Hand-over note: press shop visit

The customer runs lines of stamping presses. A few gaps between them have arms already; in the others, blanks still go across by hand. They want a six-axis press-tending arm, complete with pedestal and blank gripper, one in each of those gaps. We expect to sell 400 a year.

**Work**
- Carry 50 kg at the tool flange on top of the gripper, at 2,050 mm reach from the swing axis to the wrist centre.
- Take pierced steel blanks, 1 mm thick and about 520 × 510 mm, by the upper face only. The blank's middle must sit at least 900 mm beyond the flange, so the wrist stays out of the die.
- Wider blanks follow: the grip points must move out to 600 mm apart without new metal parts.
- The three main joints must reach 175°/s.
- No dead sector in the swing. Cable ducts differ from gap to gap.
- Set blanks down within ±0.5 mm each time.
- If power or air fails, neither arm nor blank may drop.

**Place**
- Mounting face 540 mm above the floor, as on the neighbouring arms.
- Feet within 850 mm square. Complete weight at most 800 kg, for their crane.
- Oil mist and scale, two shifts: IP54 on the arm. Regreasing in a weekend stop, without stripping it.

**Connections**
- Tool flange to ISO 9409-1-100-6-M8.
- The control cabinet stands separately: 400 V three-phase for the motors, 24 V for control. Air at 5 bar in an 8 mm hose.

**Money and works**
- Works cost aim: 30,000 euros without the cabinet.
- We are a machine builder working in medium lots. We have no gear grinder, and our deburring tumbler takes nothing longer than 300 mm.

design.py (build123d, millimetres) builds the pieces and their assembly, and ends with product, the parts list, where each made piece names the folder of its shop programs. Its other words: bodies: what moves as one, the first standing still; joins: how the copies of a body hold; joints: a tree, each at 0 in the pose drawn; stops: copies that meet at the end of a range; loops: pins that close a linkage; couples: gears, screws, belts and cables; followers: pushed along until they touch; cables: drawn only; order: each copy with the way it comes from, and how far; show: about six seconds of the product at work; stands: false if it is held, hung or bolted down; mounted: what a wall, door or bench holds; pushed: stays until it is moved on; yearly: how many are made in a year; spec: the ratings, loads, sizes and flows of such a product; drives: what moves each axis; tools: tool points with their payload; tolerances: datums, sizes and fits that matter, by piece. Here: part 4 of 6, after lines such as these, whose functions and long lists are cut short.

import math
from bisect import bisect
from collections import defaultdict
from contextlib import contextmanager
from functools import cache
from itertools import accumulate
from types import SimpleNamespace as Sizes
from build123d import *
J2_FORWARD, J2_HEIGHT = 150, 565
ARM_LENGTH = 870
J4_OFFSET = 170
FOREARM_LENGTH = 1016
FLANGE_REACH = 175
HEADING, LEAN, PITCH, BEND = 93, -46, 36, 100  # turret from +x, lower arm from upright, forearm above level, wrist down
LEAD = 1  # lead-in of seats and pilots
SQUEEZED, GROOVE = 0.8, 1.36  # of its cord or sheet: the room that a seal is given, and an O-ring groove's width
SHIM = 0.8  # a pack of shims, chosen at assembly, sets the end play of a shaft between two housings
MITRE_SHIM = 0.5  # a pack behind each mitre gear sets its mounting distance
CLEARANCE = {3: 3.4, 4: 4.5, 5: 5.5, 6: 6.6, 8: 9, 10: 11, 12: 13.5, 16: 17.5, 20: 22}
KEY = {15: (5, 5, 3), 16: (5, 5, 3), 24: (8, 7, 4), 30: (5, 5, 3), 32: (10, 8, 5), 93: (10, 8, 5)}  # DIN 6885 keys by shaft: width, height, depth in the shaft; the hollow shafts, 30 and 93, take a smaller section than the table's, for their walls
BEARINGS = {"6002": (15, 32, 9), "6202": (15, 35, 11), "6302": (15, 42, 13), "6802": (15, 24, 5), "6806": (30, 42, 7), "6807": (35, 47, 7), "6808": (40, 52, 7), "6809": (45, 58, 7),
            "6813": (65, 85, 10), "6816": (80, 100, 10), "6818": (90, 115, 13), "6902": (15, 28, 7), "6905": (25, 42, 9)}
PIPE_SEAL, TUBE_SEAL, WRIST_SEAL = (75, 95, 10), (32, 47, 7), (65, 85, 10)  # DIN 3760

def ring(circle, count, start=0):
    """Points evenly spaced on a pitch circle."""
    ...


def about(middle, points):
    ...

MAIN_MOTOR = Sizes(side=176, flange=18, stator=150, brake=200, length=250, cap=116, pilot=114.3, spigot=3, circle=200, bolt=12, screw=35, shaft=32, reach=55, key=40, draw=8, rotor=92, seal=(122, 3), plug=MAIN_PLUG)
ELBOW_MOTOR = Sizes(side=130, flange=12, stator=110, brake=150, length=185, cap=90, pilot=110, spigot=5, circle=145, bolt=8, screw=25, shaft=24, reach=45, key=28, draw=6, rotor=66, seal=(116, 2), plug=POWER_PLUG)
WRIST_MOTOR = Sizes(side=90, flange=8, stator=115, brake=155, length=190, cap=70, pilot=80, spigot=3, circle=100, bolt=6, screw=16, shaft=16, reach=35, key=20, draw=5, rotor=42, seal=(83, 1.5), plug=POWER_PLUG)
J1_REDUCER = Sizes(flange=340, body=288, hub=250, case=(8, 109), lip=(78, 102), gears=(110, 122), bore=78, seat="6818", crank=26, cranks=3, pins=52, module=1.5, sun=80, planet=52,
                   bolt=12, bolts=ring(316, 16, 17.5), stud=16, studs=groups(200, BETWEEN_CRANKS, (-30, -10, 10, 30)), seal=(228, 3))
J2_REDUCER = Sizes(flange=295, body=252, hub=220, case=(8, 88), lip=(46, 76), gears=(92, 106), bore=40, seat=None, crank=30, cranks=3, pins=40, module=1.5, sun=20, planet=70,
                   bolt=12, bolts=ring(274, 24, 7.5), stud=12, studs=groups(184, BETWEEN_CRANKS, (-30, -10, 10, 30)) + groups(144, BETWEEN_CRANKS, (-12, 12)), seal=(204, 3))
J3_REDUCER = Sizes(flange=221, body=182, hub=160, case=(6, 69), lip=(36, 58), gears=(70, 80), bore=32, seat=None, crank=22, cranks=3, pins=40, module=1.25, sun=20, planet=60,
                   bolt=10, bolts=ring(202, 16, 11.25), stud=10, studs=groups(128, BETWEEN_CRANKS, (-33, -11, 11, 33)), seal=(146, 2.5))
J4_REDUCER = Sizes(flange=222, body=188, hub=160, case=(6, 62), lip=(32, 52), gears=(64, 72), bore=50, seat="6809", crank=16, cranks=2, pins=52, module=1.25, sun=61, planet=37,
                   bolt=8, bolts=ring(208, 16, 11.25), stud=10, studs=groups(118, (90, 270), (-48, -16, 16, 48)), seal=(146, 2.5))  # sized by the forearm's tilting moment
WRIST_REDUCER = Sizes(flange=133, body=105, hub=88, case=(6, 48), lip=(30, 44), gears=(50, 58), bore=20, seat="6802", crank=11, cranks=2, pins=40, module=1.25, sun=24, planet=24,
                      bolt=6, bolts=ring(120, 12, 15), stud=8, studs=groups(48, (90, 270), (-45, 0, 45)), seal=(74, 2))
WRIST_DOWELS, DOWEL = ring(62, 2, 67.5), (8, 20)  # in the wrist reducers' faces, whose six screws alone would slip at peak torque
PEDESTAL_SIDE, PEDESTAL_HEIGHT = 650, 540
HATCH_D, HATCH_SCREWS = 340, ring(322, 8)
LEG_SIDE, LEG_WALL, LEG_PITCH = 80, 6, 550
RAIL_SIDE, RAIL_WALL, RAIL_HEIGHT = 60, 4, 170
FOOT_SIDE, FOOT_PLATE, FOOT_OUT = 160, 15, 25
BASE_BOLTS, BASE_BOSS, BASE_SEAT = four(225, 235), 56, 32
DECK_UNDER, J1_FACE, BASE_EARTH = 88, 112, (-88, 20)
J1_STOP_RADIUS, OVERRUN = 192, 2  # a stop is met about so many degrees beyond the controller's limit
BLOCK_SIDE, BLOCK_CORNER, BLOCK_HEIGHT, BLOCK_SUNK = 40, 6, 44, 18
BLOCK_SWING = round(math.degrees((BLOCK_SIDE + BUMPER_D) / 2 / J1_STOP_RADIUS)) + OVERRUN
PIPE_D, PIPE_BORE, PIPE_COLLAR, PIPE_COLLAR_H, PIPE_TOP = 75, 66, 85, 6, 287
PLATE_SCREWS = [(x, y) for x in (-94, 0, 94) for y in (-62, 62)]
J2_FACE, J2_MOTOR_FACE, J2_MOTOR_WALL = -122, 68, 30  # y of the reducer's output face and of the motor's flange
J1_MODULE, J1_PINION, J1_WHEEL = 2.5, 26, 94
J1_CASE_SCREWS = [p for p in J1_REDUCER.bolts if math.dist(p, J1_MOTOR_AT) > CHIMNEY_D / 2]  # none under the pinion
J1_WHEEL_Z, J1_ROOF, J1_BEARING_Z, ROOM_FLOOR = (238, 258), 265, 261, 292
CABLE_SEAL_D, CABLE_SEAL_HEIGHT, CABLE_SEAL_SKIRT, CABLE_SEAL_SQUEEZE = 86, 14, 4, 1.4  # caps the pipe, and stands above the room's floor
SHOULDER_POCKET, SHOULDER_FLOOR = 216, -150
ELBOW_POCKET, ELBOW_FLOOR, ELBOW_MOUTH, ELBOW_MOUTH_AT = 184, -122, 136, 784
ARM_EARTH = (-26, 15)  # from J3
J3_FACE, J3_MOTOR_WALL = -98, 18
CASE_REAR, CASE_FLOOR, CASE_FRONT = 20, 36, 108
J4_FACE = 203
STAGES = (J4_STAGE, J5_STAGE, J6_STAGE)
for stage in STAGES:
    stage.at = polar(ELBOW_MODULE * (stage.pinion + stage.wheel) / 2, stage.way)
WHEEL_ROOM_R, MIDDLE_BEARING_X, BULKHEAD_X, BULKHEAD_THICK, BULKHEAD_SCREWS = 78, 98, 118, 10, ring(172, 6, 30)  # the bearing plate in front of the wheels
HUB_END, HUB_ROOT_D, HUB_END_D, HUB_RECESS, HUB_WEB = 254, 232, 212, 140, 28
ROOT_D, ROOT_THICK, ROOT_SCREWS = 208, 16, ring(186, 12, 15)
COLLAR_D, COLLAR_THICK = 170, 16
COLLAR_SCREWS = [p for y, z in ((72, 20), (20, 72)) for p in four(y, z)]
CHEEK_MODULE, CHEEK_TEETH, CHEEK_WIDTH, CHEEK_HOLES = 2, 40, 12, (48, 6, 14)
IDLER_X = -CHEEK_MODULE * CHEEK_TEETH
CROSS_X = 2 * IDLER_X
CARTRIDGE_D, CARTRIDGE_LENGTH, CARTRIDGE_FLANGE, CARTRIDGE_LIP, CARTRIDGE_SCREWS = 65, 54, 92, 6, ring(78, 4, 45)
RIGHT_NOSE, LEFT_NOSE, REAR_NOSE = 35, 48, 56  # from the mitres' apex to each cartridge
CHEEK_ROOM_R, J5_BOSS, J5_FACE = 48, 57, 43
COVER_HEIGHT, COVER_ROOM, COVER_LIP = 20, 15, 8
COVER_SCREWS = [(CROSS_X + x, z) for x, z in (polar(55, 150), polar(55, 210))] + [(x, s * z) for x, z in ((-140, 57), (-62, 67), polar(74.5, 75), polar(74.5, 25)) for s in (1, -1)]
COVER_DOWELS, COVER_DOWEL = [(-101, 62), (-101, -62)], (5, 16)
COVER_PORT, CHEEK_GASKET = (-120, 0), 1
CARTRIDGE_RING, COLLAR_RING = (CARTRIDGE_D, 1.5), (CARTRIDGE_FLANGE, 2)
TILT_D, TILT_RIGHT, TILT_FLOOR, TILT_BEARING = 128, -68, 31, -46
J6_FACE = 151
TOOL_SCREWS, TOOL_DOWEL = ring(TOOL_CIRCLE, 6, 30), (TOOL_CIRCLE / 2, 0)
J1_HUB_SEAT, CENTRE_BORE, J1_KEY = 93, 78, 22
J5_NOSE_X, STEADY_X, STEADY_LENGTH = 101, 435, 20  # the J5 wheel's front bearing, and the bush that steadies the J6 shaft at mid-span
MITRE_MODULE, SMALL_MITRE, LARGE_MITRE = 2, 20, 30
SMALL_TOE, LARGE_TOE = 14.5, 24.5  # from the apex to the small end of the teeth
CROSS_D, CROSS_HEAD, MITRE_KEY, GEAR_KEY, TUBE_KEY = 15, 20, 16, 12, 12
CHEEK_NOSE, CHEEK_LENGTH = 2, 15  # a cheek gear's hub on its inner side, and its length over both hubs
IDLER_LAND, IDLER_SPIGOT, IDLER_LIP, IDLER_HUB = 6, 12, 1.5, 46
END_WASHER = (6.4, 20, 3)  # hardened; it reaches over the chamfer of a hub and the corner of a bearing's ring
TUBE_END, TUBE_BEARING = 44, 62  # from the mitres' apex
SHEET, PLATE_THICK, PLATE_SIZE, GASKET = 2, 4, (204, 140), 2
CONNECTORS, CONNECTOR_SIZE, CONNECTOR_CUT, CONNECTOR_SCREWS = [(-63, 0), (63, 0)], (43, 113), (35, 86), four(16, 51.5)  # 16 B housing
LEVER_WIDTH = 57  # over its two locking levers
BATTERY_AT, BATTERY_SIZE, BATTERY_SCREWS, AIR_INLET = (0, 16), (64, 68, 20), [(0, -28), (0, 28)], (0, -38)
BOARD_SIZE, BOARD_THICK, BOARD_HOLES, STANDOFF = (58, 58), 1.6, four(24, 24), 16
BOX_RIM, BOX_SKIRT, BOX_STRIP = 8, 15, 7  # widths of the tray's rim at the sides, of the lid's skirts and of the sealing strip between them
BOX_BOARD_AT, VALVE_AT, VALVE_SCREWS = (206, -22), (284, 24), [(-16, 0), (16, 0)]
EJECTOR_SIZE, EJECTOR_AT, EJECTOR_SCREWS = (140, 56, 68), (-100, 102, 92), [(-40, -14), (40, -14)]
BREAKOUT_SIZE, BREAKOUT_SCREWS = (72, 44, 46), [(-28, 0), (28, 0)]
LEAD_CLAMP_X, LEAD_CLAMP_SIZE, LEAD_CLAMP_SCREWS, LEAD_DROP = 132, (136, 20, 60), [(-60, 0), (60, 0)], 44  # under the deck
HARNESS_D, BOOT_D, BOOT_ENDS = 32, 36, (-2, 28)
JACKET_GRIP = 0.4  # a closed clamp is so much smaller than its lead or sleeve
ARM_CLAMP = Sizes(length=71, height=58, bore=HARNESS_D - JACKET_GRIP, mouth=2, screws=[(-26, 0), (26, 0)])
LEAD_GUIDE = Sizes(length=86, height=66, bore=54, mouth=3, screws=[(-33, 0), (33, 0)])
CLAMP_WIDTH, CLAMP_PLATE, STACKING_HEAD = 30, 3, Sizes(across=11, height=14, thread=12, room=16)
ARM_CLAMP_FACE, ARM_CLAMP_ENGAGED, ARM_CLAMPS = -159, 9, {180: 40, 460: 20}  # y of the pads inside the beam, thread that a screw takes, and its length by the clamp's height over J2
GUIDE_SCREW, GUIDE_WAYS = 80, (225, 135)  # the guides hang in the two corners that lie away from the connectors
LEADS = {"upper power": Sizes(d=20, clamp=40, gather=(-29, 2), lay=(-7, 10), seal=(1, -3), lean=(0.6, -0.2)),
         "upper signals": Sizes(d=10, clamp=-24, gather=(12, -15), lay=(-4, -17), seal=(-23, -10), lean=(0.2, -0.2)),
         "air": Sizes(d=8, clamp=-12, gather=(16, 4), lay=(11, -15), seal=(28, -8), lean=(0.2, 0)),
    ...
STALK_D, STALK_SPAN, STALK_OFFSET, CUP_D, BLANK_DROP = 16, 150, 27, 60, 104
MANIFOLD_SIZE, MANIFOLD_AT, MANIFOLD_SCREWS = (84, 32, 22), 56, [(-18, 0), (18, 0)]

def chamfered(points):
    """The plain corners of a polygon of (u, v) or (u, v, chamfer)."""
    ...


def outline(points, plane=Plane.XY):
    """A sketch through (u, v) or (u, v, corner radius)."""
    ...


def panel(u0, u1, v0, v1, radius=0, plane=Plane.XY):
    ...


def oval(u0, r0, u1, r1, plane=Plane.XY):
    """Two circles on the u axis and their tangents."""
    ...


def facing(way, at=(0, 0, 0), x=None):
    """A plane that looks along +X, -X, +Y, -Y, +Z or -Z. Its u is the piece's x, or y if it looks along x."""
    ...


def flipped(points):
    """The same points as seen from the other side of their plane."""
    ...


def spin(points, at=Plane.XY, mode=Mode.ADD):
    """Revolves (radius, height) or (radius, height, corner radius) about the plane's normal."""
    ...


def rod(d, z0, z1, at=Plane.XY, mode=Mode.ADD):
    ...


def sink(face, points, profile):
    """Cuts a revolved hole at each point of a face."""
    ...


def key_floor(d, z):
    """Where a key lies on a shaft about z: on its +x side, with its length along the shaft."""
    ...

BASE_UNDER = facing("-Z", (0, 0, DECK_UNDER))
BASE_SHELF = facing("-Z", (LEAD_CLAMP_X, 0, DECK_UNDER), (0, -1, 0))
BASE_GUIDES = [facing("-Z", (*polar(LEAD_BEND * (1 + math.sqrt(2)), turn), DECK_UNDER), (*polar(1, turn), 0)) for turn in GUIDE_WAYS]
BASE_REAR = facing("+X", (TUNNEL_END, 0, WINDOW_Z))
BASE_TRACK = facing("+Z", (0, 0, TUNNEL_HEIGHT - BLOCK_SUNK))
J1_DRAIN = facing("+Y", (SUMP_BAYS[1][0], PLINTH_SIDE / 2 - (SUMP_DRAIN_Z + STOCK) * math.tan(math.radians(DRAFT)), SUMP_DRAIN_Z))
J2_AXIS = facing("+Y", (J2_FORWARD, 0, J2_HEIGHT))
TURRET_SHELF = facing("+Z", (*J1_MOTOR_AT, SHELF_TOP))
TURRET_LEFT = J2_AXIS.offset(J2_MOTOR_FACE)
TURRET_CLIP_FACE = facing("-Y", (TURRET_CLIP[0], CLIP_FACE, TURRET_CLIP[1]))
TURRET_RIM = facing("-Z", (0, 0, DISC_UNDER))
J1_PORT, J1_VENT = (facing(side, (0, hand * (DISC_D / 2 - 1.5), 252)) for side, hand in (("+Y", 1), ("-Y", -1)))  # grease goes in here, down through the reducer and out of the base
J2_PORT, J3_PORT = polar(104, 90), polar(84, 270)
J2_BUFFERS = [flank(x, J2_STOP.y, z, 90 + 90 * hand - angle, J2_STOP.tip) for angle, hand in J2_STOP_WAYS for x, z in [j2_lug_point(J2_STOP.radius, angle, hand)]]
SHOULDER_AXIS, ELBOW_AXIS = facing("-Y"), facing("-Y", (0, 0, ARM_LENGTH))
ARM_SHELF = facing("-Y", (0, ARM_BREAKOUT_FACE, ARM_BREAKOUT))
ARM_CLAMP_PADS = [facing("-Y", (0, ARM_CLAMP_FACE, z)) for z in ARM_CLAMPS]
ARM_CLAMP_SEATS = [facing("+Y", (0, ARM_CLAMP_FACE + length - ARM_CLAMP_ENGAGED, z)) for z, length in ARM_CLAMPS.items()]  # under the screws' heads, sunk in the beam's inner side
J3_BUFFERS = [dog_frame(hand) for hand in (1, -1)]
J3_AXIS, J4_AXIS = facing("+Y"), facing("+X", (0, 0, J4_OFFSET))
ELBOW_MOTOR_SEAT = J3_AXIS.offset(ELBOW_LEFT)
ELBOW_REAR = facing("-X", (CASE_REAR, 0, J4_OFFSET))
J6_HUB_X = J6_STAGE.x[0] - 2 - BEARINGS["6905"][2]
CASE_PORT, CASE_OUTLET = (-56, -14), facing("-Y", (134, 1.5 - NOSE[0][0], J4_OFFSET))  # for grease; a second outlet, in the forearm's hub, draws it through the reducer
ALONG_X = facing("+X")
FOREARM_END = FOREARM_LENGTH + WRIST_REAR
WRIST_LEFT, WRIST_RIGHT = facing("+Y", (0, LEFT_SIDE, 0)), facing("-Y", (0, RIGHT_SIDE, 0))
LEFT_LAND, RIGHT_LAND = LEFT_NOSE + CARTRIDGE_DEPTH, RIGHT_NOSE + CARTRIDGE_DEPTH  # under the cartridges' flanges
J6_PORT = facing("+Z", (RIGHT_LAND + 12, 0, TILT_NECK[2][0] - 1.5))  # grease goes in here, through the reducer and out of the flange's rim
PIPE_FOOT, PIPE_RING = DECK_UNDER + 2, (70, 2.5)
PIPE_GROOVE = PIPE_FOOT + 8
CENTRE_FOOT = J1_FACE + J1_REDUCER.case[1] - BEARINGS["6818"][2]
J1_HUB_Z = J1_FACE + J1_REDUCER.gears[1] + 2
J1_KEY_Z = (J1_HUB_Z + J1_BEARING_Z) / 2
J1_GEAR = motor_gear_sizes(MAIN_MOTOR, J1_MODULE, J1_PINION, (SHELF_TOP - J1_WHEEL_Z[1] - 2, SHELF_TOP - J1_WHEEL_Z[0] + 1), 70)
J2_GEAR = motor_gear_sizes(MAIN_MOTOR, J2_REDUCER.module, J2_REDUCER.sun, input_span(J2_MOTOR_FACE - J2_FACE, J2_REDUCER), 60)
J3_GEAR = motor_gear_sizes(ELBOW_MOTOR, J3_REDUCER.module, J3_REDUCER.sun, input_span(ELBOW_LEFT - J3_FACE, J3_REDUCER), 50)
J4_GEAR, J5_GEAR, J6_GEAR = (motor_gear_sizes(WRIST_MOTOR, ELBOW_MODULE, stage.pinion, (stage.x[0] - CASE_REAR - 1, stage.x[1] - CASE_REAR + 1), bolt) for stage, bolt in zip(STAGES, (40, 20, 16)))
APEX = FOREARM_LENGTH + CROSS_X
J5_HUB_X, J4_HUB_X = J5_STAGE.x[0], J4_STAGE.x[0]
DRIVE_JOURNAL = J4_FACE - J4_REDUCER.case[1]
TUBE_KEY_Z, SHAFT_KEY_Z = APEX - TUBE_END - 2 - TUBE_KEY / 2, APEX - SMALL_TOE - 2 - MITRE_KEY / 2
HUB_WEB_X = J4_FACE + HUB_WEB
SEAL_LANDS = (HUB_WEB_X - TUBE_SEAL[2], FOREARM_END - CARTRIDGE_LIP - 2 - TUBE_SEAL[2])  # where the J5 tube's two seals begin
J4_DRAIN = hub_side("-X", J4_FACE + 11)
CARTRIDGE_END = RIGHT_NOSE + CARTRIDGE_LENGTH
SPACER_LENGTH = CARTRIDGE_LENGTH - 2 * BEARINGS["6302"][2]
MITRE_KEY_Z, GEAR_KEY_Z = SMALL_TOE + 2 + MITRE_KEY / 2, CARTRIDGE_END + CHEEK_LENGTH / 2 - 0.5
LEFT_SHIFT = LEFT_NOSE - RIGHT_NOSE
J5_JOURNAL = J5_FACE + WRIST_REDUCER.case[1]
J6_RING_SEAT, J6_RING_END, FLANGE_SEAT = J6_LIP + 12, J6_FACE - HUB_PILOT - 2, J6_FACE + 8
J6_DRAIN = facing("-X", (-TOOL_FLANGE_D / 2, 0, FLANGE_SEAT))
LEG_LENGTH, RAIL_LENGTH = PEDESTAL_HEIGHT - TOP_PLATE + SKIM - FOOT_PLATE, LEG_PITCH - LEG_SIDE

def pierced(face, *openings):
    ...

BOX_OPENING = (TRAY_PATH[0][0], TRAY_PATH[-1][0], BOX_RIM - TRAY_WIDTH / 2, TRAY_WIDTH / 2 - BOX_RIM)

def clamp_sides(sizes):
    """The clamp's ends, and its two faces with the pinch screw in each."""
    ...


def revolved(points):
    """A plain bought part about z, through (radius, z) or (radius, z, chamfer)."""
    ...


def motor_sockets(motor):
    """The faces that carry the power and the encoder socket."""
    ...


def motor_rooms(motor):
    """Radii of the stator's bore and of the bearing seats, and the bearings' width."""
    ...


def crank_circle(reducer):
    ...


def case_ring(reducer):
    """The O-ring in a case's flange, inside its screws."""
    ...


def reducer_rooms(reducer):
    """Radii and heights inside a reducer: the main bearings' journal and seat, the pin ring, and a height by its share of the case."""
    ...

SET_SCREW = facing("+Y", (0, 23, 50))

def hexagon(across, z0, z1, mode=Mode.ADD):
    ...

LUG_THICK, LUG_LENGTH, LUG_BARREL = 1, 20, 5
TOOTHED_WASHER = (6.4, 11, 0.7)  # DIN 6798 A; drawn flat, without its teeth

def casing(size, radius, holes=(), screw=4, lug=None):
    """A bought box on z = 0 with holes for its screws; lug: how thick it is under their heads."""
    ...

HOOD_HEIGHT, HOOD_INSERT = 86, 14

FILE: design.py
def make_connector():
    """A bulkhead housing with its insert, and the hood of the cabinet's cable latched on it."""
    (w, h), (cut_w, cut_h) = CONNECTOR_SIZE, CONNECTOR_CUT
    with BuildPart() as connector:
        extrude(panel(-w / 2, w / 2, -h / 2, h / 2, 4), 4)
        extrude(panel(1 - cut_w / 2, cut_w / 2 - 1, 1 - cut_h / 2, cut_h / 2 - 1, 3), -HOOD_INSERT)
        extrude(panel(1 - w / 2, w / 2 - 1, -45, 45, 5), 28)
        extrude(panel(-w / 2, w / 2, -46.5, 46.5, 6, Plane.XY.offset(28)), 42, taper=4)
        rod(30, 70, HOOD_HEIGHT)
        for hand in (1, -1):
            extrude(outline([(hand * y, z, 3) for y, z in ((16, 12), (30, 12), (52, 38), (52, 48), (40, 48), (16, 36))], Plane.YZ), LEVER_WIDTH / 2, both=True)
        for at in CONNECTOR_SCREWS:  # the levers swing clear of these screws; they are drawn shut and notched
            rod(9, 4, 50, Plane((*at, 0)), Mode.SUBTRACT)
        sink(Plane.XY, CONNECTOR_SCREWS, [(0, 0), (CLEARANCE[4] / 2, 0), (CLEARANCE[4] / 2, 4), (0, 4)])
    return connector.part


def make_battery_box():
    return casing(BATTERY_SIZE, 4, BATTERY_SCREWS, 4, 4)


def make_air_inlet():
    with BuildPart() as fitting:
        spin([(2.5, -12), (4, -12), (4, 0), (6.5, 0), (6.5, 22), (4, 22), (4, 8), (2.5, 8)])
        hexagon(14, 0, 6)
        rod(5, 0, 6, mode=Mode.SUBTRACT)
    return fitting.part


def make_box_seal():
    """A strip laid round the tray's opening, inside the lid's screws."""
    u0, u1, v0, v1 = BOX_OPENING
    with BuildPart() as seal:
        extrude(pierced(panel(u0 - BOX_STRIP, u1 + BOX_STRIP, v0 - BOX_STRIP, v1 + BOX_STRIP), panel(*BOX_OPENING)), GASKET, dir=(0, 0, 1))
    return seal.part


GLAND_BORE, GLAND_LENGTH = 17, 28


def make_gland():
    with BuildPart() as gland:
        spin([(0, -9), (12.5, -9), (12.5, 8), (14, 8), (14, GLAND_LENGTH - 6), (10.5, GLAND_LENGTH), (0, GLAND_LENGTH)])
        hexagon(30, 0, 6)
        rod(GLAND_BORE, -9, GLAND_LENGTH, mode=Mode.SUBTRACT)
    return gland.part


def make_nut(size, across, height):
    with BuildPart() as nut:
        hexagon(across, 0, height)
        rod(size, 0, height, mode=Mode.SUBTRACT)
    return nut.part


VALVE_SIZE = (70, 26, 40)


def make_valve():
    return casing(VALVE_SIZE, 3, VALVE_SCREWS, 4, 14)


def make_ejector():
    return casing(EJECTOR_SIZE, 6, EJECTOR_SCREWS, 5, 10)


def make_breakout():
    return casing(BREAKOUT_SIZE, 8, BREAKOUT_SCREWS, 5, 10)


def make_lead_clamp():
    with BuildPart() as clamp_:
        add(casing(LEAD_CLAMP_SIZE, 4, LEAD_CLAMP_SCREWS, 5, 10))
        for lead in LEADS.values():
            rod(lead.d - JACKET_GRIP, -LEAD_CLAMP_SIZE[1], LEAD_CLAMP_SIZE[1], facing("+Y", (lead.clamp, 0, LEAD_DROP)), Mode.SUBTRACT)
    return clamp_.part


def clamp_bore(sizes):
    return facing("+Y", (0, 0, sizes.height / 2))


def block_clamp(sizes, cover=0):
    """A block clamp on z = 0, with flared mouths. Its two halves and a cover plate are drawn closed, as one"""
    r, half = sizes.bore / 2, CLAMP_WIDTH / 2
    with BuildPart() as block:
        extrude(panel(-sizes.length / 2, sizes.length / 2, -half, half, 3), sizes.height + cover)
        spin([(0, -half), (r + sizes.mouth, -half), (r, 2 * sizes.mouth - half, 10), (r, half - 2 * sizes.mouth, 10), (r + sizes.mouth, half), (0, half)], clamp_bore(sizes), Mode.SUBTRACT)
        for at in sizes.screws:
            rod(CLEARANCE[6], 0, sizes.height + cover, Plane((*at, 0)), Mode.SUBTRACT)
    return block.part


def make_lead_guide():
    return block_clamp(LEAD_GUIDE, CLAMP_PLATE)


def make_arm_clamp():
    with BuildPart() as block:
        add(block_clamp(ARM_CLAMP))
        for at in ARM_CLAMP.screws:
            rod(STACKING_HEAD.room, 0, STACKING_HEAD.height, Plane((*at, 0)), Mode.SUBTRACT)
    return block.part


def make_arm_clamp_plate():
    """The clamp's plate, with the two stacking bolts that draw its halves shut on the harness. The arm's screws go into their heads."""
    with BuildPart() as bolted:
        extrude(panel(-ARM_CLAMP.length / 2, ARM_CLAMP.length / 2, -CLAMP_WIDTH / 2, CLAMP_WIDTH / 2, 3, Plane.XY.offset(ARM_CLAMP.height)), CLAMP_PLATE)
        for at in ARM_CLAMP.screws:
            rod(6, STACKING_HEAD.height, ARM_CLAMP.height, Plane((*at, 0)))
            extrude(outline(about(at, ring(STACKING_HEAD.across / math.cos(math.pi / 6), 6))), STACKING_HEAD.height)
            rod(6, 0, STACKING_HEAD.thread, Plane((*at, 0)), Mode.SUBTRACT)
    return bolted.part


def lead_in_seal(lead):
    return Plane((*lead.seal, (CABLE_SEAL_SKIRT + CABLE_SEAL_HEIGHT) / 2), z_dir=(*lead.lean, 1))


def make_cable_seal():
    """It turns with the turret, and its skirt stands on the pipe's seal. The slits that the leads are laid in by aren't drawn"""
    r, skirt = CABLE_SEAL_D / 2 + CABLE_SEAL_SQUEEZE, PIPE_D / 2 + 2
    with BuildPart() as seal:
        spin(chamfered([(0, CABLE_SEAL_SKIRT), (skirt, CABLE_SEAL_SKIRT), (skirt, 0), (r, 0, 0.6), (r, CABLE_SEAL_HEIGHT, 2 * LEAD), (0, CABLE_SEAL_HEIGHT)]))
        for lead in LEADS.values():
            rod(lead.d, -lead.d / 2 - 8, lead.d / 2 + 8, lead_in_seal(lead), Mode.SUBTRACT)
    return seal.part


def make_harness_boot():
    """Where the upper power lead, the signal lead and the air hose enter their sleeve."""
    return revolved([(0, BOOT_ENDS[0]), (BOOT_D / 2, BOOT_ENDS[0], LEAD), (BOOT_D / 2, BOOT_ENDS[1], 2), (0, BOOT_ENDS[1])])


def make_manifold():
    return casing(MANIFOLD_SIZE, 3, MANIFOLD_SCREWS, 4, 15)


CLIP_BORE, CLIP_REACH, CLIP_LEG, CLIP_SLANT = BOOT_D, 64, 4, 25
CLIP_RING = Plane(Pos(CLIP_REACH, 0) * Rot(-CLIP_SLANT, 0, 0))


def make_clip():
    """A harness clamp on a flat leg: the screw at the origin. Its ring slants, and sends the harness downward into a wide loop."""
    with BuildPart() as clip:
        extrude(oval(0, 9, CLIP_REACH, 12), CLIP_LEG)
        rod(CLIP_BORE + 8, -2, 10, CLIP_RING)
        rod(CLIP_BORE, -CLIP_BORE / 2, CLIP_BORE / 2, CLIP_RING, Mode.SUBTRACT)
        rod(CLEARANCE[6], 0, CLIP_LEG, mode=Mode.SUBTRACT)
    return clip.part


CUP_HEIGHT, STALK_LENGTH = 22, 100


def make_cup():
    """z = 0 on the lip."""
    r = CUP_D / 2
    return revolved([(r - 2, 0), (r, 0), (r, 1.5), (r - 9, 8), (r - 5, 12), (r - 5, 14), (12, CUP_HEIGHT - 3), (12, CUP_HEIGHT), (3, CUP_HEIGHT), (3, 12), (r - 13, 8)])


def make_stalk():
    r = STALK_D / 2
    return revolved([(3, CUP_HEIGHT), (r + 3, CUP_HEIGHT), (r + 3, CUP_HEIGHT + 8), (r, CUP_HEIGHT + 8), (r, STALK_LENGTH, 0.5), (6, STALK_LENGTH), (6, STALK_LENGTH + 14), (3, STALK_LENGTH + 14)])


# ================================================================ links, as they stand
BASE = Pos(0, 0, PEDESTAL_HEIGHT)
TURRET = BASE * Rot(0, 0, HEADING)
ARM = TURRET * Pos(J2_FORWARD, 0, J2_HEIGHT) * Rot(0, LEAN, 0)
ELBOW = ARM * Pos(0, 0, ARM_LENGTH) * Rot(0, -LEAN - PITCH, 0)
FOREARM = ELBOW * Pos(0, 0, J4_OFFSET)
FORK = FOREARM * Pos(FOREARM_LENGTH, 0, 0)
WRIST = FORK * Rot(0, BEND, 0)
OVER = Rot(180, 0, 0)  # turns a frame's z round and keeps its x


def on(link, face):
    return link * face.location


def up(at, z):
    return at * Pos(0, 0, z)


def spot(at, *point):
    return [round(v, 5) for v in (at * Pos(*point)).position]


def way(at, *direction):
    return [round(v, 7) for v in (at * Pos(*direction)).position - at.position]


def agree(a, b):
    """-1 if the z of two frames run against each other."""
    return -1 if Vector(way(a, 0, 0, 1)).dot(Vector(way(b, 0, 0, 1))) < -0.5 else 1


def meshed(driver, teeth, follower, its_teeth):
    """The follower's frame, turned until its teeth fall between the driver's."""
    here, there = (math.degrees(math.atan2(p.Y, p.X)) for p in (up(a.inverse() * b, 1).position for a, b in ((driver, follower), (follower, driver))))
    return follower * Rot(0, 0, there + (agree(driver, follower) * here * teeth + 180) / its_teeth)


# ---------------------------------------------------------------- motors and shafts
J1_MOTOR = on(TURRET, TURRET_SHELF) * OVER * Rot(0, 0, 180)
J2_MOTOR = on(TURRET, TURRET_LEFT) * OVER * Rot(0, 0, 180)
J3_MOTOR = on(ELBOW, ELBOW_MOTOR_SEAT) * OVER
J4_MOTOR, J5_MOTOR, J6_MOTOR = (on(ELBOW, J4_AXIS) * Pos(*stage.at, CASE_REAR) for stage in STAGES)
NEST, J6_AXIS = on(FOREARM, ALONG_X), on(WRIST, ALONG_X)
LEFT, RIGHT = on(FORK, facing("+Y")), on(FORK, facing("-Y"))
REAR = up(NEST, APEX) * OVER
LEFT_IDLER = meshed(LEFT, CHEEK_TEETH, LEFT * Pos(IDLER_X, 0), CHEEK_TEETH)
LEFT_CROSS = meshed(LEFT_IDLER, CHEEK_TEETH, LEFT * Pos(CROSS_X, 0), CHEEK_TEETH)
J5_MITRE = meshed(LEFT_CROSS, LARGE_MITRE, REAR, LARGE_MITRE)
CENTRE_CROSS = meshed(J6_AXIS, SMALL_MITRE, RIGHT, SMALL_MITRE)
RIGHT_IDLER = meshed(CENTRE_CROSS, CHEEK_TEETH, RIGHT * Pos(IDLER_X, 0), CHEEK_TEETH)
RIGHT_CROSS = meshed(RIGHT_IDLER, CHEEK_TEETH, RIGHT * Pos(CROSS_X, 0), CHEEK_TEETH)
J6_MITRE = meshed(RIGHT_CROSS, SMALL_MITRE, REAR, SMALL_MITRE)
J5_LINE, J6_LINE = (up(mitre_frame, APEX) * OVER for mitre_frame in (J5_MITRE, J6_MITRE))
J1_ROTOR = meshed(TURRET, J1_WHEEL, J1_MOTOR, J1_PINION)
J4_ROTOR, J5_ROTOR, J6_ROTOR = (meshed(line, stage.wheel, motor, stage.pinion) for line, stage, motor in zip((NEST, J5_LINE, J6_LINE), STAGES, (J4_MOTOR, J5_MOTOR, J6_MOTOR)))
TOOL = up(J6_AXIS, FLANGE_REACH)

# ================================================================ putting it together
# Every screw takes threadlocker, which also seals the four through holes in the right cheek and the four nuts under the box's lid, which lie outside its strip; those through the box's floor take sealant under their heads too, and each reducer's output face takes flange sealant
# round its screws; none of it is drawn
# Screws that go into aluminium are tightened as class 8.8, for their threads: M5 to 6, M6 to 10, M8 to 25 and M10 to 49 N m; the end screws of the shafts to 10
PLACES, BODIES, JOINS, JOINTS, COUPLES, GROUPS, BENCHES = defaultdict(list), defaultdict(list), [], [], [], [], [[]]
MOTORS = {"Main motor": MAIN_MOTOR, "Elbow motor": ELBOW_MOTOR, "Wrist motor": WRIST_MOTOR}
REDUCERS = {"J1 reducer": J1_REDUCER, "J2 reducer": J2_REDUCER, "J3 reducer": J3_REDUCER, "J4 reducer": J4_REDUCER, "Wrist reducer": WRIST_REDUCER}

MOVED = {"J1": "turret", "J2": "arm", "J3": "elbow", "J4": "forearm", "J5": "wrist", "J6": "flange"}


def place(name, body_name, *frames):
    """Sets copies of a piece on a body, and gives their names."""
    names = [f"{name}-{len(PLACES[name]) + k + 1}" for k in range(len(frames))]
    PLACES[name] += frames
    BODIES[body_name] += names
    return names


def put(names, at, side=1, travel=250):
    """A step of the order: the copies come in from that side of the frame's z."""
    BENCHES[-1].append({"put": names, "from": way(at, 0, 0, side), "travel": travel})


def reroute(at, *moves):
    """The last step takes these moves, from its place outward."""
    BENCHES[-1][-1] = {"put": BENCHES[-1][-1]["put"], "path": [way(at, *move) for move in moves]}


def fit(name, body_name, at, side=1, travel=250, pressed=None):
    """Places one copy and puts it in; pressed: the copy that grips it."""
    [copy] = place(name, body_name, at)
    put([copy], at, side, travel)
    if pressed:
        JOINS.append([copy, pressed, "press"])
    return copy


def several(name, body_name, at, points, side=1, travel=120):
    names = place(name, body_name, *(at * Pos(*p) for p in points))
    put(names, at, side, travel)
    return names


def screws(size, length, body_name, at, points=((0, 0),), travel=120):
    """at: the face under their heads."""
    return several(f"Screw M{size}x{length}", body_name, at, points, 1, travel)


@contextmanager
def bench(name, at, side=1, travel=300):
    """Builds a group aside, then brings it in."""
    BENCHES.append([])
    yield
    GROUPS.append({"group": name, "steps": BENCHES.pop()})
    put([f"@{name}"], at, side, travel)


def hinge(name, parent, at, **more):
    """A shaft that turns freely about the frame's z."""
    JOINTS.append({"name": name, "type": "hinge", "on": parent, "moves": name, "at": spot(at, 0, 0, 0), "axis": way(at, 0, 0, 1), **more})


def couple(follower, driver, ratio, between, **more):
    COUPLES.append({"follows": follower, "drive": driver, "ratio": ratio, "between": between, **more})


def fit_bearing(name, at, inner_body, outer_body, side=1, shaft=None, housing=None, travel=250):
    """shaft, housing: the copies that its rings are pressed on and in."""
    rings = place(f"Inner ring {name}", inner_body, at) + place(f"Outer ring {name}", outer_body, at)
    put(rings, at, side, travel)
    JOINS.extend([copy, seat_copy, "press"] for copy, seat_copy in zip(rings, (shaft, housing)) if seat_copy)
    return rings


def fit_key(d, length, body_name, shaft_frame, z, shaft):
    fit(f"Key {KEY[d][0]}x{length}", body_name, on(shaft_frame, key_floor(d, z)), pressed=shaft)
    reroute(shaft_frame, (KEY[d][2] + 0.2, 0, 0), (0, 0, 120))


def end_screw(body_name, at, length=12):
    fit("End washer", body_name, at, travel=60)
    screws(6, length, body_name, up(at, END_WASHER[2]))


def fit_pins(kinds, body_name, at, points, length, holder, side=1):
    """A round dowel and a diamond pin, half their length out of a face. The diamond is relieved toward the dowel, so the holes' distance may vary."""
    (u0, v0), (u1, v1) = points
    turned_to = Rot(0, 0, math.degrees(math.atan2(v1 - v0, u1 - u0))) * Rot(90 - 90 * side, 0, 0)
    pins = [copy for kind, point in zip(kinds, points) for copy in place(kind, body_name, up(at * Pos(*point) * turned_to, -length / 2))]
    put(pins, at, side, 120)
    JOINS.extend([pin, holder, "press"] for pin in pins)


def reduction(reducer):
    return 1 + reducer.pins * reducer.planet / reducer.sun


def fit_reducer(joint, kind, case, carrier, sun, sense, side):
    """case, carrier: (body, frame). sun: the frame of its input gear. sense: how the carrier turns in the case as the joint moves. Gives the first crank."""
    reducer, (case_body, case_at), (carrier_body, at) = REDUCERS[kind], case, carrier
    height, cranks = reducer_rooms(reducer)[3], []
    parts = place(f"{kind} case", case_body, case_at) + place(f"{kind} carrier", carrier_body, at) + place(f"{kind} seal", case_body, case_at)
    parts += place(f"{kind} bearing", case_body, *(up(case_at, height(share)) for share in (0.14, 0.72))) + place(f"{kind} disc", carrier_body, *(up(at, height(share)) for share in (0.315, 0.515)))
    for k, where in enumerate(ring(crank_circle(reducer), reducer.cranks), 1):
        name, crank_at = f"{joint} crank {k}", meshed(sun, reducer.sun, at * Pos(*where), reducer.planet)
        cranks += place(f"{kind} crank", name, crank_at)
        hinge(name, carrier_body, up(crank_at, height(0.5)))
        couple(name, joint, -sense * reducer.pins, [cranks[-1], parts[case_body != MOVED[joint]]], unit=True)
    with bench(f"{joint} reducer", at, side):
        put(parts + cranks, at, side)
        face_seal(case_ring(reducer), case_body, up(case_at, reducer.lip[side < 0]), -side)
        face_seal(reducer.seal, carrier_body, at, -1)
        if reducer is WRIST_REDUCER:
            fit_pins(("Dowel", "Diamond pin"), carrier_body, at, WRIST_DOWELS, DOWEL[1], parts[1], -1)
    return cranks[0]


def face_seal(seal, body_name, at, side):
    """An O-ring in the groove or step of a face; side: where that opens."""
    fit(f"O-ring {seal[0]}x{seal[1]}", body_name, up(at, -side * SQUEEZED * seal[1] / 2), side, 100)


def fit_gasket(name, body_name, at, thickness):
    """Drawn free, half its squeeze in each of its two faces."""
    fit(name, body_name, up(at, (SQUEEZED - 1) * thickness / 2))


def fit_motor(joint, kind, body_name, at, rotor_at, gear_name, gear, aside=None):
    """A motor with its gear, O-ring, screws and plugs. Gives its housing, its rotor and the gear."""
    motor, rotor = MOTORS[kind], f"{joint} rotor"
    width = motor_rooms(motor)[2]
    with bench(f"{joint} motor", at, -1):
        parts = [*place(f"{kind} housing", body_name, at), *place(f"{kind} rotor", rotor, rotor_at), *place(f"{kind} bearing", body_name, up(at, -1 - width), up(at, -motor.stator - width))]
        put(parts + [copy for part in ("winding", "brake", "encoder") for copy in place(f"{kind} {part}", body_name, at)], at)
        face_seal(motor.seal, body_name, at, 1)
        parts[2:] = [fit(gear_name, rotor, rotor_at, travel=100)]
        screws(motor.draw, gear.bolt, rotor, up(rotor_at, gear.head))
    if aside:
        reroute(at, (0, 0, -max(gear.head + motor.draw, gear.z[1]) - 3), aside)
    screws(motor.bolt, motor.screw, body_name, up(at, -motor.flange) * OVER, ring(motor.circle, 4, 45), motor.length + 40)
    for plug, socket in zip(("Main power plug" if motor is MAIN_MOTOR else "Power plug", "Encoder plug"), motor_sockets(motor)):
        fit(plug, body_name, on(at, socket), travel=40)
    hinge(rotor, body_name, up(rotor_at, -motor.stator / 2))
    return parts


def fit_board(name, body_name, sheet, at):
    """at: the far face of the sheet under the board's middle."""
    JOINS.extend([copy, sheet, "press"] for copy in several("Standoff", body_name, at, BOARD_HOLES, -1, 30))
    fit(name, body_name, up(at, STANDOFF))
    screws(3, 6, body_name, up(at, STANDOFF + BOARD_THICK), BOARD_HOLES)


def fit_breakout(body_name, at):
    fit("Breakout", body_name, at)
    screws(5, 16, body_name, up(at, 10), BREAKOUT_SCREWS)


def fit_earth(body_name, at):
    """A lug under a screw of its own, on bare metal, locked by a toothed washer."""
    fit("Earth lug", body_name, at, travel=40)
    fit("Toothed washer", body_name, up(at, LUG_THICK), travel=40)
    screws(6, 10, body_name, up(at, LUG_THICK + TOOTHED_WASHER[2]))


def fit_cartridge(name, parent, housing_body, seat_at, at, mitre_name, shift=0):
    """A mitre gear on its shaft, in two bearings in a flanged sleeve. seat_at: the sleeve's frame, at: the shaft's. Gives the gear."""
    line, width = up(at, shift), BEARINGS["6302"][2]
    with bench(f"{name} cartridge", at):
        shaft = fit("Cross shaft", name, line)
        fit_key(CROSS_D, MITRE_KEY, name, line, MITRE_KEY_Z, shaft)
        gear = fit(mitre_name, name, at)
        fit("Mitre shim", name, up(line, RIGHT_NOSE - MITRE_SHIM))
        fit_bearing("6302", up(line, RIGHT_NOSE), name, housing_body, shaft=shaft)
        fit("Shaft spacer", name, up(line, RIGHT_NOSE + width))
        fit("Cartridge", housing_body, up(seat_at, RIGHT_NOSE + shift))
        fit_bearing("6302", up(line, CARTRIDGE_END - width), name, housing_body, shaft=shaft)
        fit_key(CROSS_D, GEAR_KEY, name, line, GEAR_KEY_Z, shaft)
    several("Countersunk screw", housing_body, up(seat_at, CARTRIDGE_END + shift), CARTRIDGE_SCREWS)
    hinge(name, parent, up(line, RIGHT_NOSE + CARTRIDGE_LENGTH / 2))
    return gear


def fit_end_gear(gear_name, body_name, shaft_body, at):
    gear = fit(gear_name, body_name, up(at, CARTRIDGE_END), travel=80)
    end_screw(shaft_body, up(at, CARTRIDGE_END + CHEEK_LENGTH))
    return gear


def fit_idler(name, at, land):
    at = up(at, land + IDLER_LAND + 3)
    with bench(name, at):
        fit("Idler pin", "forearm", at)
        gear = fit("Idler", name, at)
        fit_bearing("6202", at, "forearm", name, housing=gear)
        JOINS.append([fit("Circlip", name, up(at, BEARINGS["6202"][2]), travel=30), gear, "snap"])
    end_screw("forearm", up(at, BEARINGS["6202"][2]), 30)
    hinge(name, "forearm", up(at, CHEEK_WIDTH / 2))
    return gear


def fit_clamp(name, sizes, at, grips):
    """Slides a clamp along the copy that its first bore grips. Gives the clamp."""
    [block] = place(name, "flange", at)
    put([block], on(at, facing("+X")), travel=400)
    JOINS.append([block, grips, "clamp"])
    return block


def pinch_screws(sizes, at):
    for face, where in clamp_sides(sizes)[2]:
        screws(sizes.bolt, sizes.side - 10, "flange", up(on(at, face), -sizes.bolt - 1), [where], 60)


# ---------------------------------------------------------------- pedestal
CORNERS = [Rot(0, 0, turn) for turn in range(0, 360, 90)]
LEG_TOP = FOOT_PLATE + LEG_LENGTH
feet = place("Foot", "base", *(turn * Pos(LEG_PITCH / 2 + FOOT_OUT, LEG_PITCH / 2 + FOOT_OUT) for turn in CORNERS))
put(feet, BASE)
legs = place("Leg", "base", *(turn * Pos(LEG_PITCH / 2, LEG_PITCH / 2, FOOT_PLATE) * Rot(0, 0, 180) for turn in CORNERS))
put(legs, BASE)
JOINS.extend([foot, leg, "weld"] for foot, leg in zip(feet, legs))
for rail_name, rail_z in (("Low rail", RAIL_HEIGHT), ("Top rail", LEG_TOP - LEG_SIDE / 2)):
    rails = place(rail_name, "base", *(turn * Pos(LEG_PITCH / 2, -RAIL_LENGTH / 2, rail_z) * Rot(-90, 0, 180) for turn in CORNERS))
    for rail in rails:
        put([rail], BASE, travel=PEDESTAL_HEIGHT)
    JOINS.extend([rail, legs[k - step], "weld"] for k, rail in enumerate(rails) for step in (0, 1))
top_plate = fit("Top plate", "base", Pos(0, 0, LEG_TOP))
JOINS.extend([top_plate, tube, "weld"] for tube in legs + rails)

# ---------------------------------------------------------------- J1
J1_CASE, J1_CARRIER, LEAD_CLAMP = up(TURRET, J1_FACE), up(BASE, J1_FACE), on(BASE, BASE_SHELF)
BASE_LUG = LEAD_CLAMP * Pos(*BASE_EARTH) * Rot(0, 0, -90)
CABLE_SEAL, J1_POST = up(TURRET, J1_BEARING_Z + BEARINGS["6818"][2] + SHIM + 1 + PIPE_SEAL[2]), on(TURRET, TURRET_RIM) * Pos(J1_STOP_RADIUS, 0)
with bench("base and turret", BASE):
    base = fit("Base", "base", BASE)
    stop_block = fit("Stop block", "stop block", on(BASE, BASE_TRACK) * Pos(J1_STOP_RADIUS, 0))
    with bench("cable pipe", BASE):
        pipe = fit("Cable pipe", "base", BASE)
        fit(f"O-ring {PIPE_RING[0]}x{PIPE_RING[1]}", "base", up(BASE, PIPE_GROOVE), -1, 30, pipe)
    with bench("turret", BASE):
        turret = fit("Turret", "turret", TURRET)
        with bench("stop post", J1_POST, travel=60):
            fit("Stop post", "turret", J1_POST, pressed=turret)
            bumper = fit("Bumper", "turret", J1_POST, -1, 80)
        fit("Cable seal", "turret", CABLE_SEAL, -1, pressed=turret)
        fit("Pipe seal", "turret", CABLE_SEAL * OVER, pressed=turret)
        fit("Shim 6818", "turret", up(TURRET, J1_BEARING_Z + BEARINGS["6818"][2]), -1)
        with bench("centre gear", BASE, -1):
            centre_gear = fit("Centre gear", "centre gear", TURRET)
            fit_key(J1_HUB_SEAT, J1_KEY, "centre gear", TURRET, J1_KEY_Z, centre_gear)
            j1_wheel = fit("J1 wheel", "centre gear", TURRET)
            fit_bearing("6818", up(TURRET, J1_BEARING_Z), "centre gear", "turret", shaft=centre_gear)
            fit_bearing("6818", up(TURRET, CENTRE_FOOT), "centre gear", "base", -1, centre_gear)
        j1_crank = fit_reducer("J1", "J1 reducer", ("turret", J1_CASE), ("base", J1_CARRIER), TURRET, -1, -1)
        screws(12, 45, "turret", up(J1_CASE, J1_REDUCER.lip[0]) * OVER, flipped(J1_CASE_SCREWS))
    screws(16, 50, "base", on(BASE, BASE_UNDER), J1_REDUCER.studs, 160)
    fit("Lead clamp", "base", LEAD_CLAMP)
    screws(5, 20, "base", up(LEAD_CLAMP, 10), LEAD_CLAMP_SCREWS)
    fit_earth("base", BASE_LUG)
    for guide_pad in BASE_GUIDES:
        fit("Lead guide", "base", on(BASE, guide_pad))
        screws(6, GUIDE_SCREW, "base", up(on(BASE, guide_pad), LEAD_GUIDE.height + CLAMP_PLATE), LEAD_GUIDE.screws)
several("Base washer", "base", up(BASE, BASE_SEAT), BASE_BOLTS)
screws(20, 55, "base", up(BASE, BASE_SEAT + 3), BASE_BOLTS)
HATCH = Pos(0, 0, LEG_TOP) * OVER
fit_gasket("Hatch gasket", "base", HATCH, GASKET)
fit("Hatch", "base", up(HATCH, SQUEEZED * GASKET))
screws(6, 12, "base", up(HATCH, SQUEEZED * GASKET + SHEET), HATCH_SCREWS)
j1_motor = fit_motor("J1", "Main motor", "turret", J1_MOTOR, J1_ROTOR, "J1 pinion", J1_GEAR, (150, 200, 0))
hinge("centre gear", "turret", up(TURRET, J1_HUB_Z))
couple("centre gear", "J1", -reduction(J1_REDUCER), [centre_gear, j1_crank], planet=True)
couple("J1 rotor", "centre gear", J1_WHEEL / J1_PINION, [j1_motor[2], j1_wheel])
fit("Grease nipple", "turret", on(TURRET, J1_PORT), travel=30)
fit("Outlet plug", "turret", on(TURRET, J1_VENT), travel=30)
fit("Pipe plug M12", "base", on(BASE, J1_DRAIN), travel=30)
hinge("stop block", "base", up(on(BASE, BASE_TRACK), BLOCK_SUNK / 2), range=[-BLOCK_SWING, BLOCK_SWING])

PANEL = up(on(BASE, BASE_REAR), SQUEEZED * GASKET + PLATE_THICK)
fit_gasket("Plate gasket", "base", on(BASE, BASE_REAR), GASKET)
with bench("connector plate", PANEL):
    connector_plate = fit("Connector plate", "base", up(PANEL, -PLATE_THICK))
    fit_board("Battery board", "base", connector_plate, PANEL * Pos(*BATTERY_AT) * OVER)
    several("Connector", "base", PANEL, CONNECTORS)
    fit("Battery box", "base", PANEL * Pos(*BATTERY_AT))
    screws(4, 8, "base", up(PANEL, 4), [p for at in CONNECTORS for p in about(at, CONNECTOR_SCREWS)] + about(BATTERY_AT, BATTERY_SCREWS))
    fit("Air inlet", "base", PANEL * Pos(*AIR_INLET))
    fit("Inlet nut", "base", PANEL * Pos(*AIR_INLET, -PLATE_THICK) * OVER)
screws(5, 16, "base", PANEL, PLATE_SCREWS)

# ---------------------------------------------------------------- J2 and the lower arm
J2_CASE, J2_CARRIER = up(on(TURRET, J2_AXIS), J2_FACE), up(on(ARM, facing("+Y")), J2_FACE)
CLIP = on(TURRET, TURRET_CLIP_FACE) * Rot(0, 0, 175)
BOOT = on(CLIP, CLIP_RING)
j2_crank = fit_reducer("J2", "J2 reducer", ("turret", J2_CASE), ("arm", J2_CARRIER), J2_MOTOR, 1, -1)
screws(12, 50, "turret", up(J2_CASE, J2_REDUCER.lip[0]) * OVER, J2_REDUCER.bolts)
for buffer_seat in J2_BUFFERS:
    fit("Buffer", "turret", on(TURRET, buffer_seat), travel=30)
harness_clamp = fit("Harness clamp", "turret", CLIP)
screws(6, 16, "turret", up(CLIP, CLIP_LEG))
JOINS.append([harness_clamp, fit("Harness boot", "turret", BOOT, travel=40), "clamp"])
fit("Lower arm", "arm", ARM)
reroute(ARM, (0, -250, 0))
for buffer_seat in J3_BUFFERS:
    fit("Buffer", "arm", on(ARM, buffer_seat), travel=30)
screws(12, 45, "arm", up(on(ARM, SHOULDER_AXIS), -SHOULDER_FLOOR), J2_REDUCER.studs, 170)
j2_motor = fit_motor("J2", "Main motor", "turret", J2_MOTOR, J2_MOTOR, "J2 input gear", J2_GEAR)
couple("J2 rotor", "J2", -reduction(J2_REDUCER), [j2_motor[2], j2_crank], planet=True)
fit("Grease nipple", "turret", on(TURRET, TURRET_LEFT) * Pos(*J2_PORT), travel=30)

# ---------------------------------------------------------------- elbow, J3 and J4
J3_CASE, J3_CARRIER = up(on(ELBOW, J3_AXIS), J3_FACE), up(on(ARM, ELBOW_AXIS) * OVER, J3_FACE)
J4_CASE = up(NEST, J4_FACE) * OVER
with bench("elbow", J3_CASE):
    elbow = fit("Elbow casing", "elbow", ELBOW)
    fit("Shim 6905", "elbow", up(NEST, J6_HUB_X - SHIM))
    with bench("nested wheels", NEST):
        j6_wheel = fit("J6 wheel", "J6 wheel", J6_LINE)
        fit_bearing("6905", up(J6_LINE, J6_HUB_X), "J6 wheel", "elbow", -1, j6_wheel)
        fit_bearing("6905", up(J6_LINE, J5_HUB_X), "J6 wheel", "J5 wheel", 1, j6_wheel)
        j5_wheel = fit("J5 wheel", "J5 wheel", J5_LINE)
        fit_bearing("6808", up(J5_LINE, J4_HUB_X), "J5 wheel", "J4 tube", 1, j5_wheel)
        fit_bearing("6807", up(J5_LINE, J5_NOSE_X), "J5 wheel", "J4 tube", 1, j5_wheel)
        j4_tube = fit("J4 drive tube", "J4 tube", NEST)
        fit_bearing("6816", up(NEST, MIDDLE_BEARING_X), "J4 tube", "elbow", 1, j4_tube)
        fit_bearing("6809", up(NEST, DRIVE_JOURNAL), "J4 tube", "forearm", 1, j4_tube)
    fit("Bearing plate", "elbow", NEST)
    screws(5, 12, "elbow", up(NEST, BULKHEAD_X + BULKHEAD_THICK - 6), BULKHEAD_SCREWS)
    j4_crank = fit_reducer("J4", "J4 reducer", ("elbow", J4_CASE), ("forearm", J4_CASE), NEST, -1, -1)
    screws(8, 35, "elbow", up(J4_CASE, J4_REDUCER.lip[0]) * OVER, J4_REDUCER.bolts)
    hub = fit("Forearm hub", "forearm", NEST)
    screws(10, 45, "forearm", up(NEST, HUB_WEB_X), J4_REDUCER.studs)
    fit("Pipe plug M12", "forearm", on(NEST, J4_DRAIN), travel=30)
    fit("Tube seal", "forearm", up(NEST, HUB_WEB_X) * OVER, -1, pressed=hub)
    j3_crank = fit_reducer("J3", "J3 reducer", ("elbow", J3_CASE), ("arm", J3_CARRIER), J3_MOTOR, 1, -1)
    screws(10, 40, "elbow", up(J3_CASE, J3_REDUCER.lip[0]) * OVER, J3_REDUCER.bolts)
screws(10, 40, "arm", up(on(ARM, ELBOW_AXIS), -ELBOW_FLOOR), J3_REDUCER.studs, 170)
for axis_plane, floor_y in ((SHOULDER_AXIS, SHOULDER_FLOOR), (ELBOW_AXIS, ELBOW_FLOOR)):
    fit("Drain plug", "arm", up(on(ARM, axis_plane), -floor_y))
ARM_BLOCK, ELBOW_BLOCK = on(ARM, ARM_SHELF), on(ELBOW, ELBOW_REAR)
ARM_LUG = up(on(ARM, ELBOW_AXIS), -ELBOW_FLOOR) * Pos(*ARM_EARTH) * Rot(0, 0, -90)
fit_earth("arm", ARM_LUG)
for arm_pad, screw_seat, screw_length in zip(ARM_CLAMP_PADS, ARM_CLAMP_SEATS, ARM_CLAMPS.values()):  # closed on the harness at its marks, the clamps go down the beam from its open head
    put(place("Arm clamp", "arm", on(ARM, arm_pad)) + place("Arm clamp plate", "arm", on(ARM, arm_pad)), ARM)
    reroute(ARM, (0, -3, 0), (0, 0, ELBOW_MOUTH_AT - arm_pad.origin.Z), (0, -200, 0))
    screws(6, screw_length, "arm", on(ARM, screw_seat), ARM_CLAMP.screws, 60)
fit_breakout("arm", ARM_BLOCK)
fit_breakout("elbow", ELBOW_BLOCK)
fit("Grease nipple", "elbow", ELBOW_BLOCK * Pos(*CASE_PORT), travel=30)
fit("Outlet plug", "elbow", on(ELBOW, CASE_OUTLET), travel=30)
fit("Grease nipple", "elbow", on(ELBOW, ELBOW_MOTOR_SEAT) * Pos(*flipped([J3_PORT])[0]), travel=30)
j3_motor = fit_motor("J3", "Elbow motor", "elbow", J3_MOTOR, J3_MOTOR, "J3 input gear", J3_GEAR)
j4_motor = fit_motor("J4", "Wrist motor", "elbow", J4_MOTOR, J4_ROTOR, "J4 pinion", J4_GEAR)
j5_motor = fit_motor("J5", "Wrist motor", "elbow", J5_MOTOR, J5_ROTOR, "J5 pinion", J5_GEAR)
j6_motor = fit_motor("J6", "Wrist motor", "elbow", J6_MOTOR, J6_ROTOR, "J6 pinion", J6_GEAR)
couple("J3 rotor", "J3", -reduction(J3_REDUCER), [j3_motor[2], j3_crank], planet=True)
couple("J4 tube", "J4", reduction(J4_REDUCER), [j4_tube, j4_crank], planet=True)
for stage, wheel_body, line_at, wheel, rotor_body, pinion in zip(STAGES, ("J4 tube", "J5 wheel", "J6 wheel"), (NEST, J5_LINE, J6_LINE), (j4_tube, j5_wheel, j6_wheel), ("J4 rotor", "J5 rotor", "J6 rotor"),
                                                                (j4_motor[2], j5_motor[2], j6_motor[2])):
    hinge(wheel_body, "elbow", up(line_at, stage.x[1]))
    couple(rotor_body, wheel_body, -stage.wheel / stage.pinion, [pinion, wheel])

# ---------------------------------------------------------------- forearm and wrist
[forearm] = place("Forearm", "forearm", FOREARM)
put([forearm], NEST)
screws(8, 30, "forearm", up(NEST, HUB_END + ROOT_THICK), ROOT_SCREWS, FOREARM_END)
fit("Tube seal", "forearm", up(NEST, SEAL_LANDS[1]), pressed=forearm)
face_seal(COLLAR_RING, "forearm", up(NEST, FOREARM_END), 1)
J5_CASE, J5_CARRIER, J6_CASE = up(LEFT, J5_FACE), up(on(WRIST, facing("+Y")), J5_FACE), up(J6_AXIS, J6_FACE) * OVER

with bench("wrist", NEST, travel=FOREARM_LENGTH):
    fit("Wrist housing", "forearm", FORK)
    with bench("tilting body", J6_AXIS):
        tilt = fit("Tilting body", "wrist", WRIST)
        fit_bearing("6813", up(RIGHT, -TILT_BEARING), "forearm", "wrist")
        fit("Wrist seal", "wrist", up(RIGHT, BEARINGS["6813"][2] + WRIST_SEAL[2] - TILT_BEARING) * OVER, -1, pressed=tilt)
    j5_crank = fit_reducer("J5", "Wrist reducer", ("forearm", J5_CASE), ("wrist", J5_CARRIER), LEFT, 1, 1)
    screws(6, 22, "forearm", up(J5_CASE, WRIST_REDUCER.lip[1]), WRIST_REDUCER.bolts)
    screws(8, 25, "wrist", up(J5_CARRIER, TILT_FLOOR - J5_FACE) * OVER, WRIST_REDUCER.studs, 170)
    face_seal(CARTRIDGE_RING, "forearm", up(RIGHT, RIGHT_LAND), 1)
    centre_mitre = fit_cartridge("centre cross", "wrist", "forearm", RIGHT, CENTRE_CROSS, "Small mitre")
    right_mitre = fit_cartridge("right cross", "forearm", "forearm", RIGHT * Pos(CROSS_X, 0), RIGHT_CROSS, "Small mitre")
    left_mitre = fit_cartridge("left cross", "forearm", "forearm", LEFT * Pos(CROSS_X, 0), LEFT_CROSS, "Large mitre", LEFT_SHIFT)
    j6_mitre = fit_cartridge("J6 input", "wrist", "wrist", J6_AXIS, J6_AXIS, "Small mitre")
    with bench("long shafts", REAR, travel=200):
        j5_tube = fit("J5 tube", "J5 tube", J5_LINE)
        JOINS.append([fit("Steady bush", "J5 tube", up(J5_LINE, STEADY_X), travel=APEX - STEADY_X), j5_tube, "glue"])  # set with a mandrel, in retaining compound
        REAR_SEAT = REAR_NOSE + CARTRIDGE_LENGTH - BEARINGS["6302"][2]
        fit_bearing("6806", up(J5_MITRE, REAR_SEAT), "J5 tube", "forearm", -1, j5_tube)
        fit("Tube spacer", "J5 tube", up(J5_MITRE, REAR_SEAT - SPACER_LENGTH), -1)
        fit("Cartridge", "forearm", up(REAR, REAR_NOSE), -1)
        fit_bearing("6806", up(J5_MITRE, TUBE_BEARING), "J5 tube", "forearm", -1, j5_tube)
        fit("Tube shim", "J5 tube", up(J5_MITRE, TUBE_BEARING - MITRE_SHIM), -1)
        fit_key(BEARINGS["6806"][0], TUBE_KEY, "J5 tube", J5_LINE, TUBE_KEY_Z, j5_tube)
        tube_mitre = fit("Hollow mitre", "J5 tube", J5_MITRE, -1)
        fit("Set screw", "J5 tube", on(J5_MITRE, SET_SCREW), travel=30)
        fit_bearing("6902", up(J6_MITRE, RIGHT_NOSE), "J6 shaft", "J5 tube", -1, "J6 shaft-1", tube_mitre)
        j6_shaft = fit("J6 shaft", "J6 shaft", J6_LINE, -1, FOREARM_LENGTH)
        fit("Mitre shim", "J6 shaft", up(J6_MITRE, RIGHT_NOSE - MITRE_SHIM), -1)
        fit_key(CROSS_D, MITRE_KEY, "J6 shaft", J6_LINE, SHAFT_KEY_Z, j6_shaft)
        shaft_mitre = fit("Small mitre", "J6 shaft", J6_MITRE, -1)
        end_screw("J6 shaft", up(J6_MITRE, SMALL_TOE) * OVER)
    several("Countersunk screw", "forearm", up(REAR, REAR_NOSE + CARTRIDGE_LENGTH), CARTRIDGE_SCREWS)
    with bench("J5 input", LEFT):
        j5_input = fit("J5 input shaft", "J5 input", LEFT)
        fit_bearing("6802", up(LEFT, J5_JOURNAL - BEARINGS["6802"][2]), "J5 input", "wrist", -1, j5_input)
        fit_key(CROSS_D, GEAR_KEY, "J5 input", LEFT, GEAR_KEY_Z + LEFT_SHIFT + 1, j5_input)
        j5_gear = fit("Cheek gear", "J5 input", up(LEFT, CARTRIDGE_END + LEFT_SHIFT))
        fit_bearing("6002", up(LEFT, CARTRIDGE_END + LEFT_SHIFT + CHEEK_LENGTH), "J5 input", "forearm", 1, j5_input)
    left_gear = fit_end_gear("Cheek gear", "left cross", "left cross", up(LEFT_CROSS, LEFT_SHIFT))
    right_gear = fit_end_gear("Cheek gear", "right cross", "right cross", RIGHT_CROSS)
    centre_cheek_gear = fit_end_gear("Cheek gear", "centre cheek gear", "centre cross", CENTRE_CROSS)
    j6_gear = fit_end_gear("J6 input gear", "J6 input", "J6 input", J6_AXIS)
    left_idler, right_idler = fit_idler("left idler", LEFT_IDLER, LEFT_LAND), fit_idler("right idler", RIGHT_IDLER, RIGHT_LAND)
    fit("Shim 6002", "forearm", up(LEFT, CARTRIDGE_END + LEFT_SHIFT + CHEEK_LENGTH + BEARINGS["6002"][2]))
    for cheek_at, fitting in ((on(FORK, WRIST_LEFT), "Grease nipple"), (on(FORK, WRIST_RIGHT), "Outlet plug")):
        cover_at = up(cheek_at, SQUEEZED * CHEEK_GASKET)
        fit_pins(("Cover dowel", "Cover diamond pin"), "forearm", cheek_at, COVER_DOWELS, COVER_DOWEL[1], "Wrist housing-1")
        fit_gasket("Cheek gasket", "forearm", cheek_at, CHEEK_GASKET)
        fit("Cheek cover", "forearm", cover_at)
        screws(5, 16, "forearm", up(cover_at, COVER_LIP), COVER_SCREWS)
        fit(fitting, "forearm", cover_at * Pos(*COVER_PORT, COVER_HEIGHT - 0.5), travel=30)
    j6_crank = fit_reducer("J6", "Wrist reducer", ("wrist", J6_CASE), ("flange", J6_CASE), J6_AXIS, -1, -1)
    fit("J6 ring", "wrist", J6_AXIS)
    screws(6, 35, "wrist", up(J6_AXIS, J6_RING_SEAT), WRIST_REDUCER.bolts)
    with bench("tool flange", J6_AXIS, travel=250):
        tool_flange = fit("Tool flange", "flange", J6_AXIS)
        fit("Diamond pin", "flange", TOOL * Pos(*TOOL_DOWEL, -DOWEL[1] / 2), pressed=tool_flange)  # the pilot centres the tool, and the pin only keeps it from turning
    screws(8, 20, "flange", up(J6_AXIS, FLANGE_SEAT), WRIST_REDUCER.studs)
    fit("Grease nipple", "wrist", on(WRIST, J6_PORT), travel=30)
    fit("Pipe plug M8", "flange", on(J6_AXIS, J6_DRAIN), travel=30)
for collar_point in COLLAR_SCREWS:
    screws(8, 30, "forearm", up(NEST, FOREARM_END - COLLAR_THICK) * Pos(*collar_point) * OVER)
    reroute(NEST, (0, 0, -60), (*collar_point, 0))
hinge("J5 input", "forearm", up(LEFT, CARTRIDGE_END + LEFT_SHIFT))
hinge("centre cheek gear", "forearm", up(CENTRE_CROSS, GEAR_KEY_Z))
hinge("J5 tube", "forearm", up(J5_LINE, APEX - REAR_SEAT))
hinge("J6 shaft", "forearm", up(J6_LINE, APEX - RIGHT_NOSE))
couple("J5 input", "J5", reduction(WRIST_REDUCER), [j5_input, j5_crank], planet=True)
couple("J6 input", "J6", reduction(WRIST_REDUCER), [j6_gear, j6_crank], planet=True)
couple("left idler", "J5 input", -1, [left_idler, j5_gear])
couple("left cross", "left idler", -1, [left_gear, left_idler])
couple("J5 tube", "left cross", 1, [tube_mitre, left_mitre])
couple("centre cross", "J6 input", -1, [centre_mitre, j6_mitre])
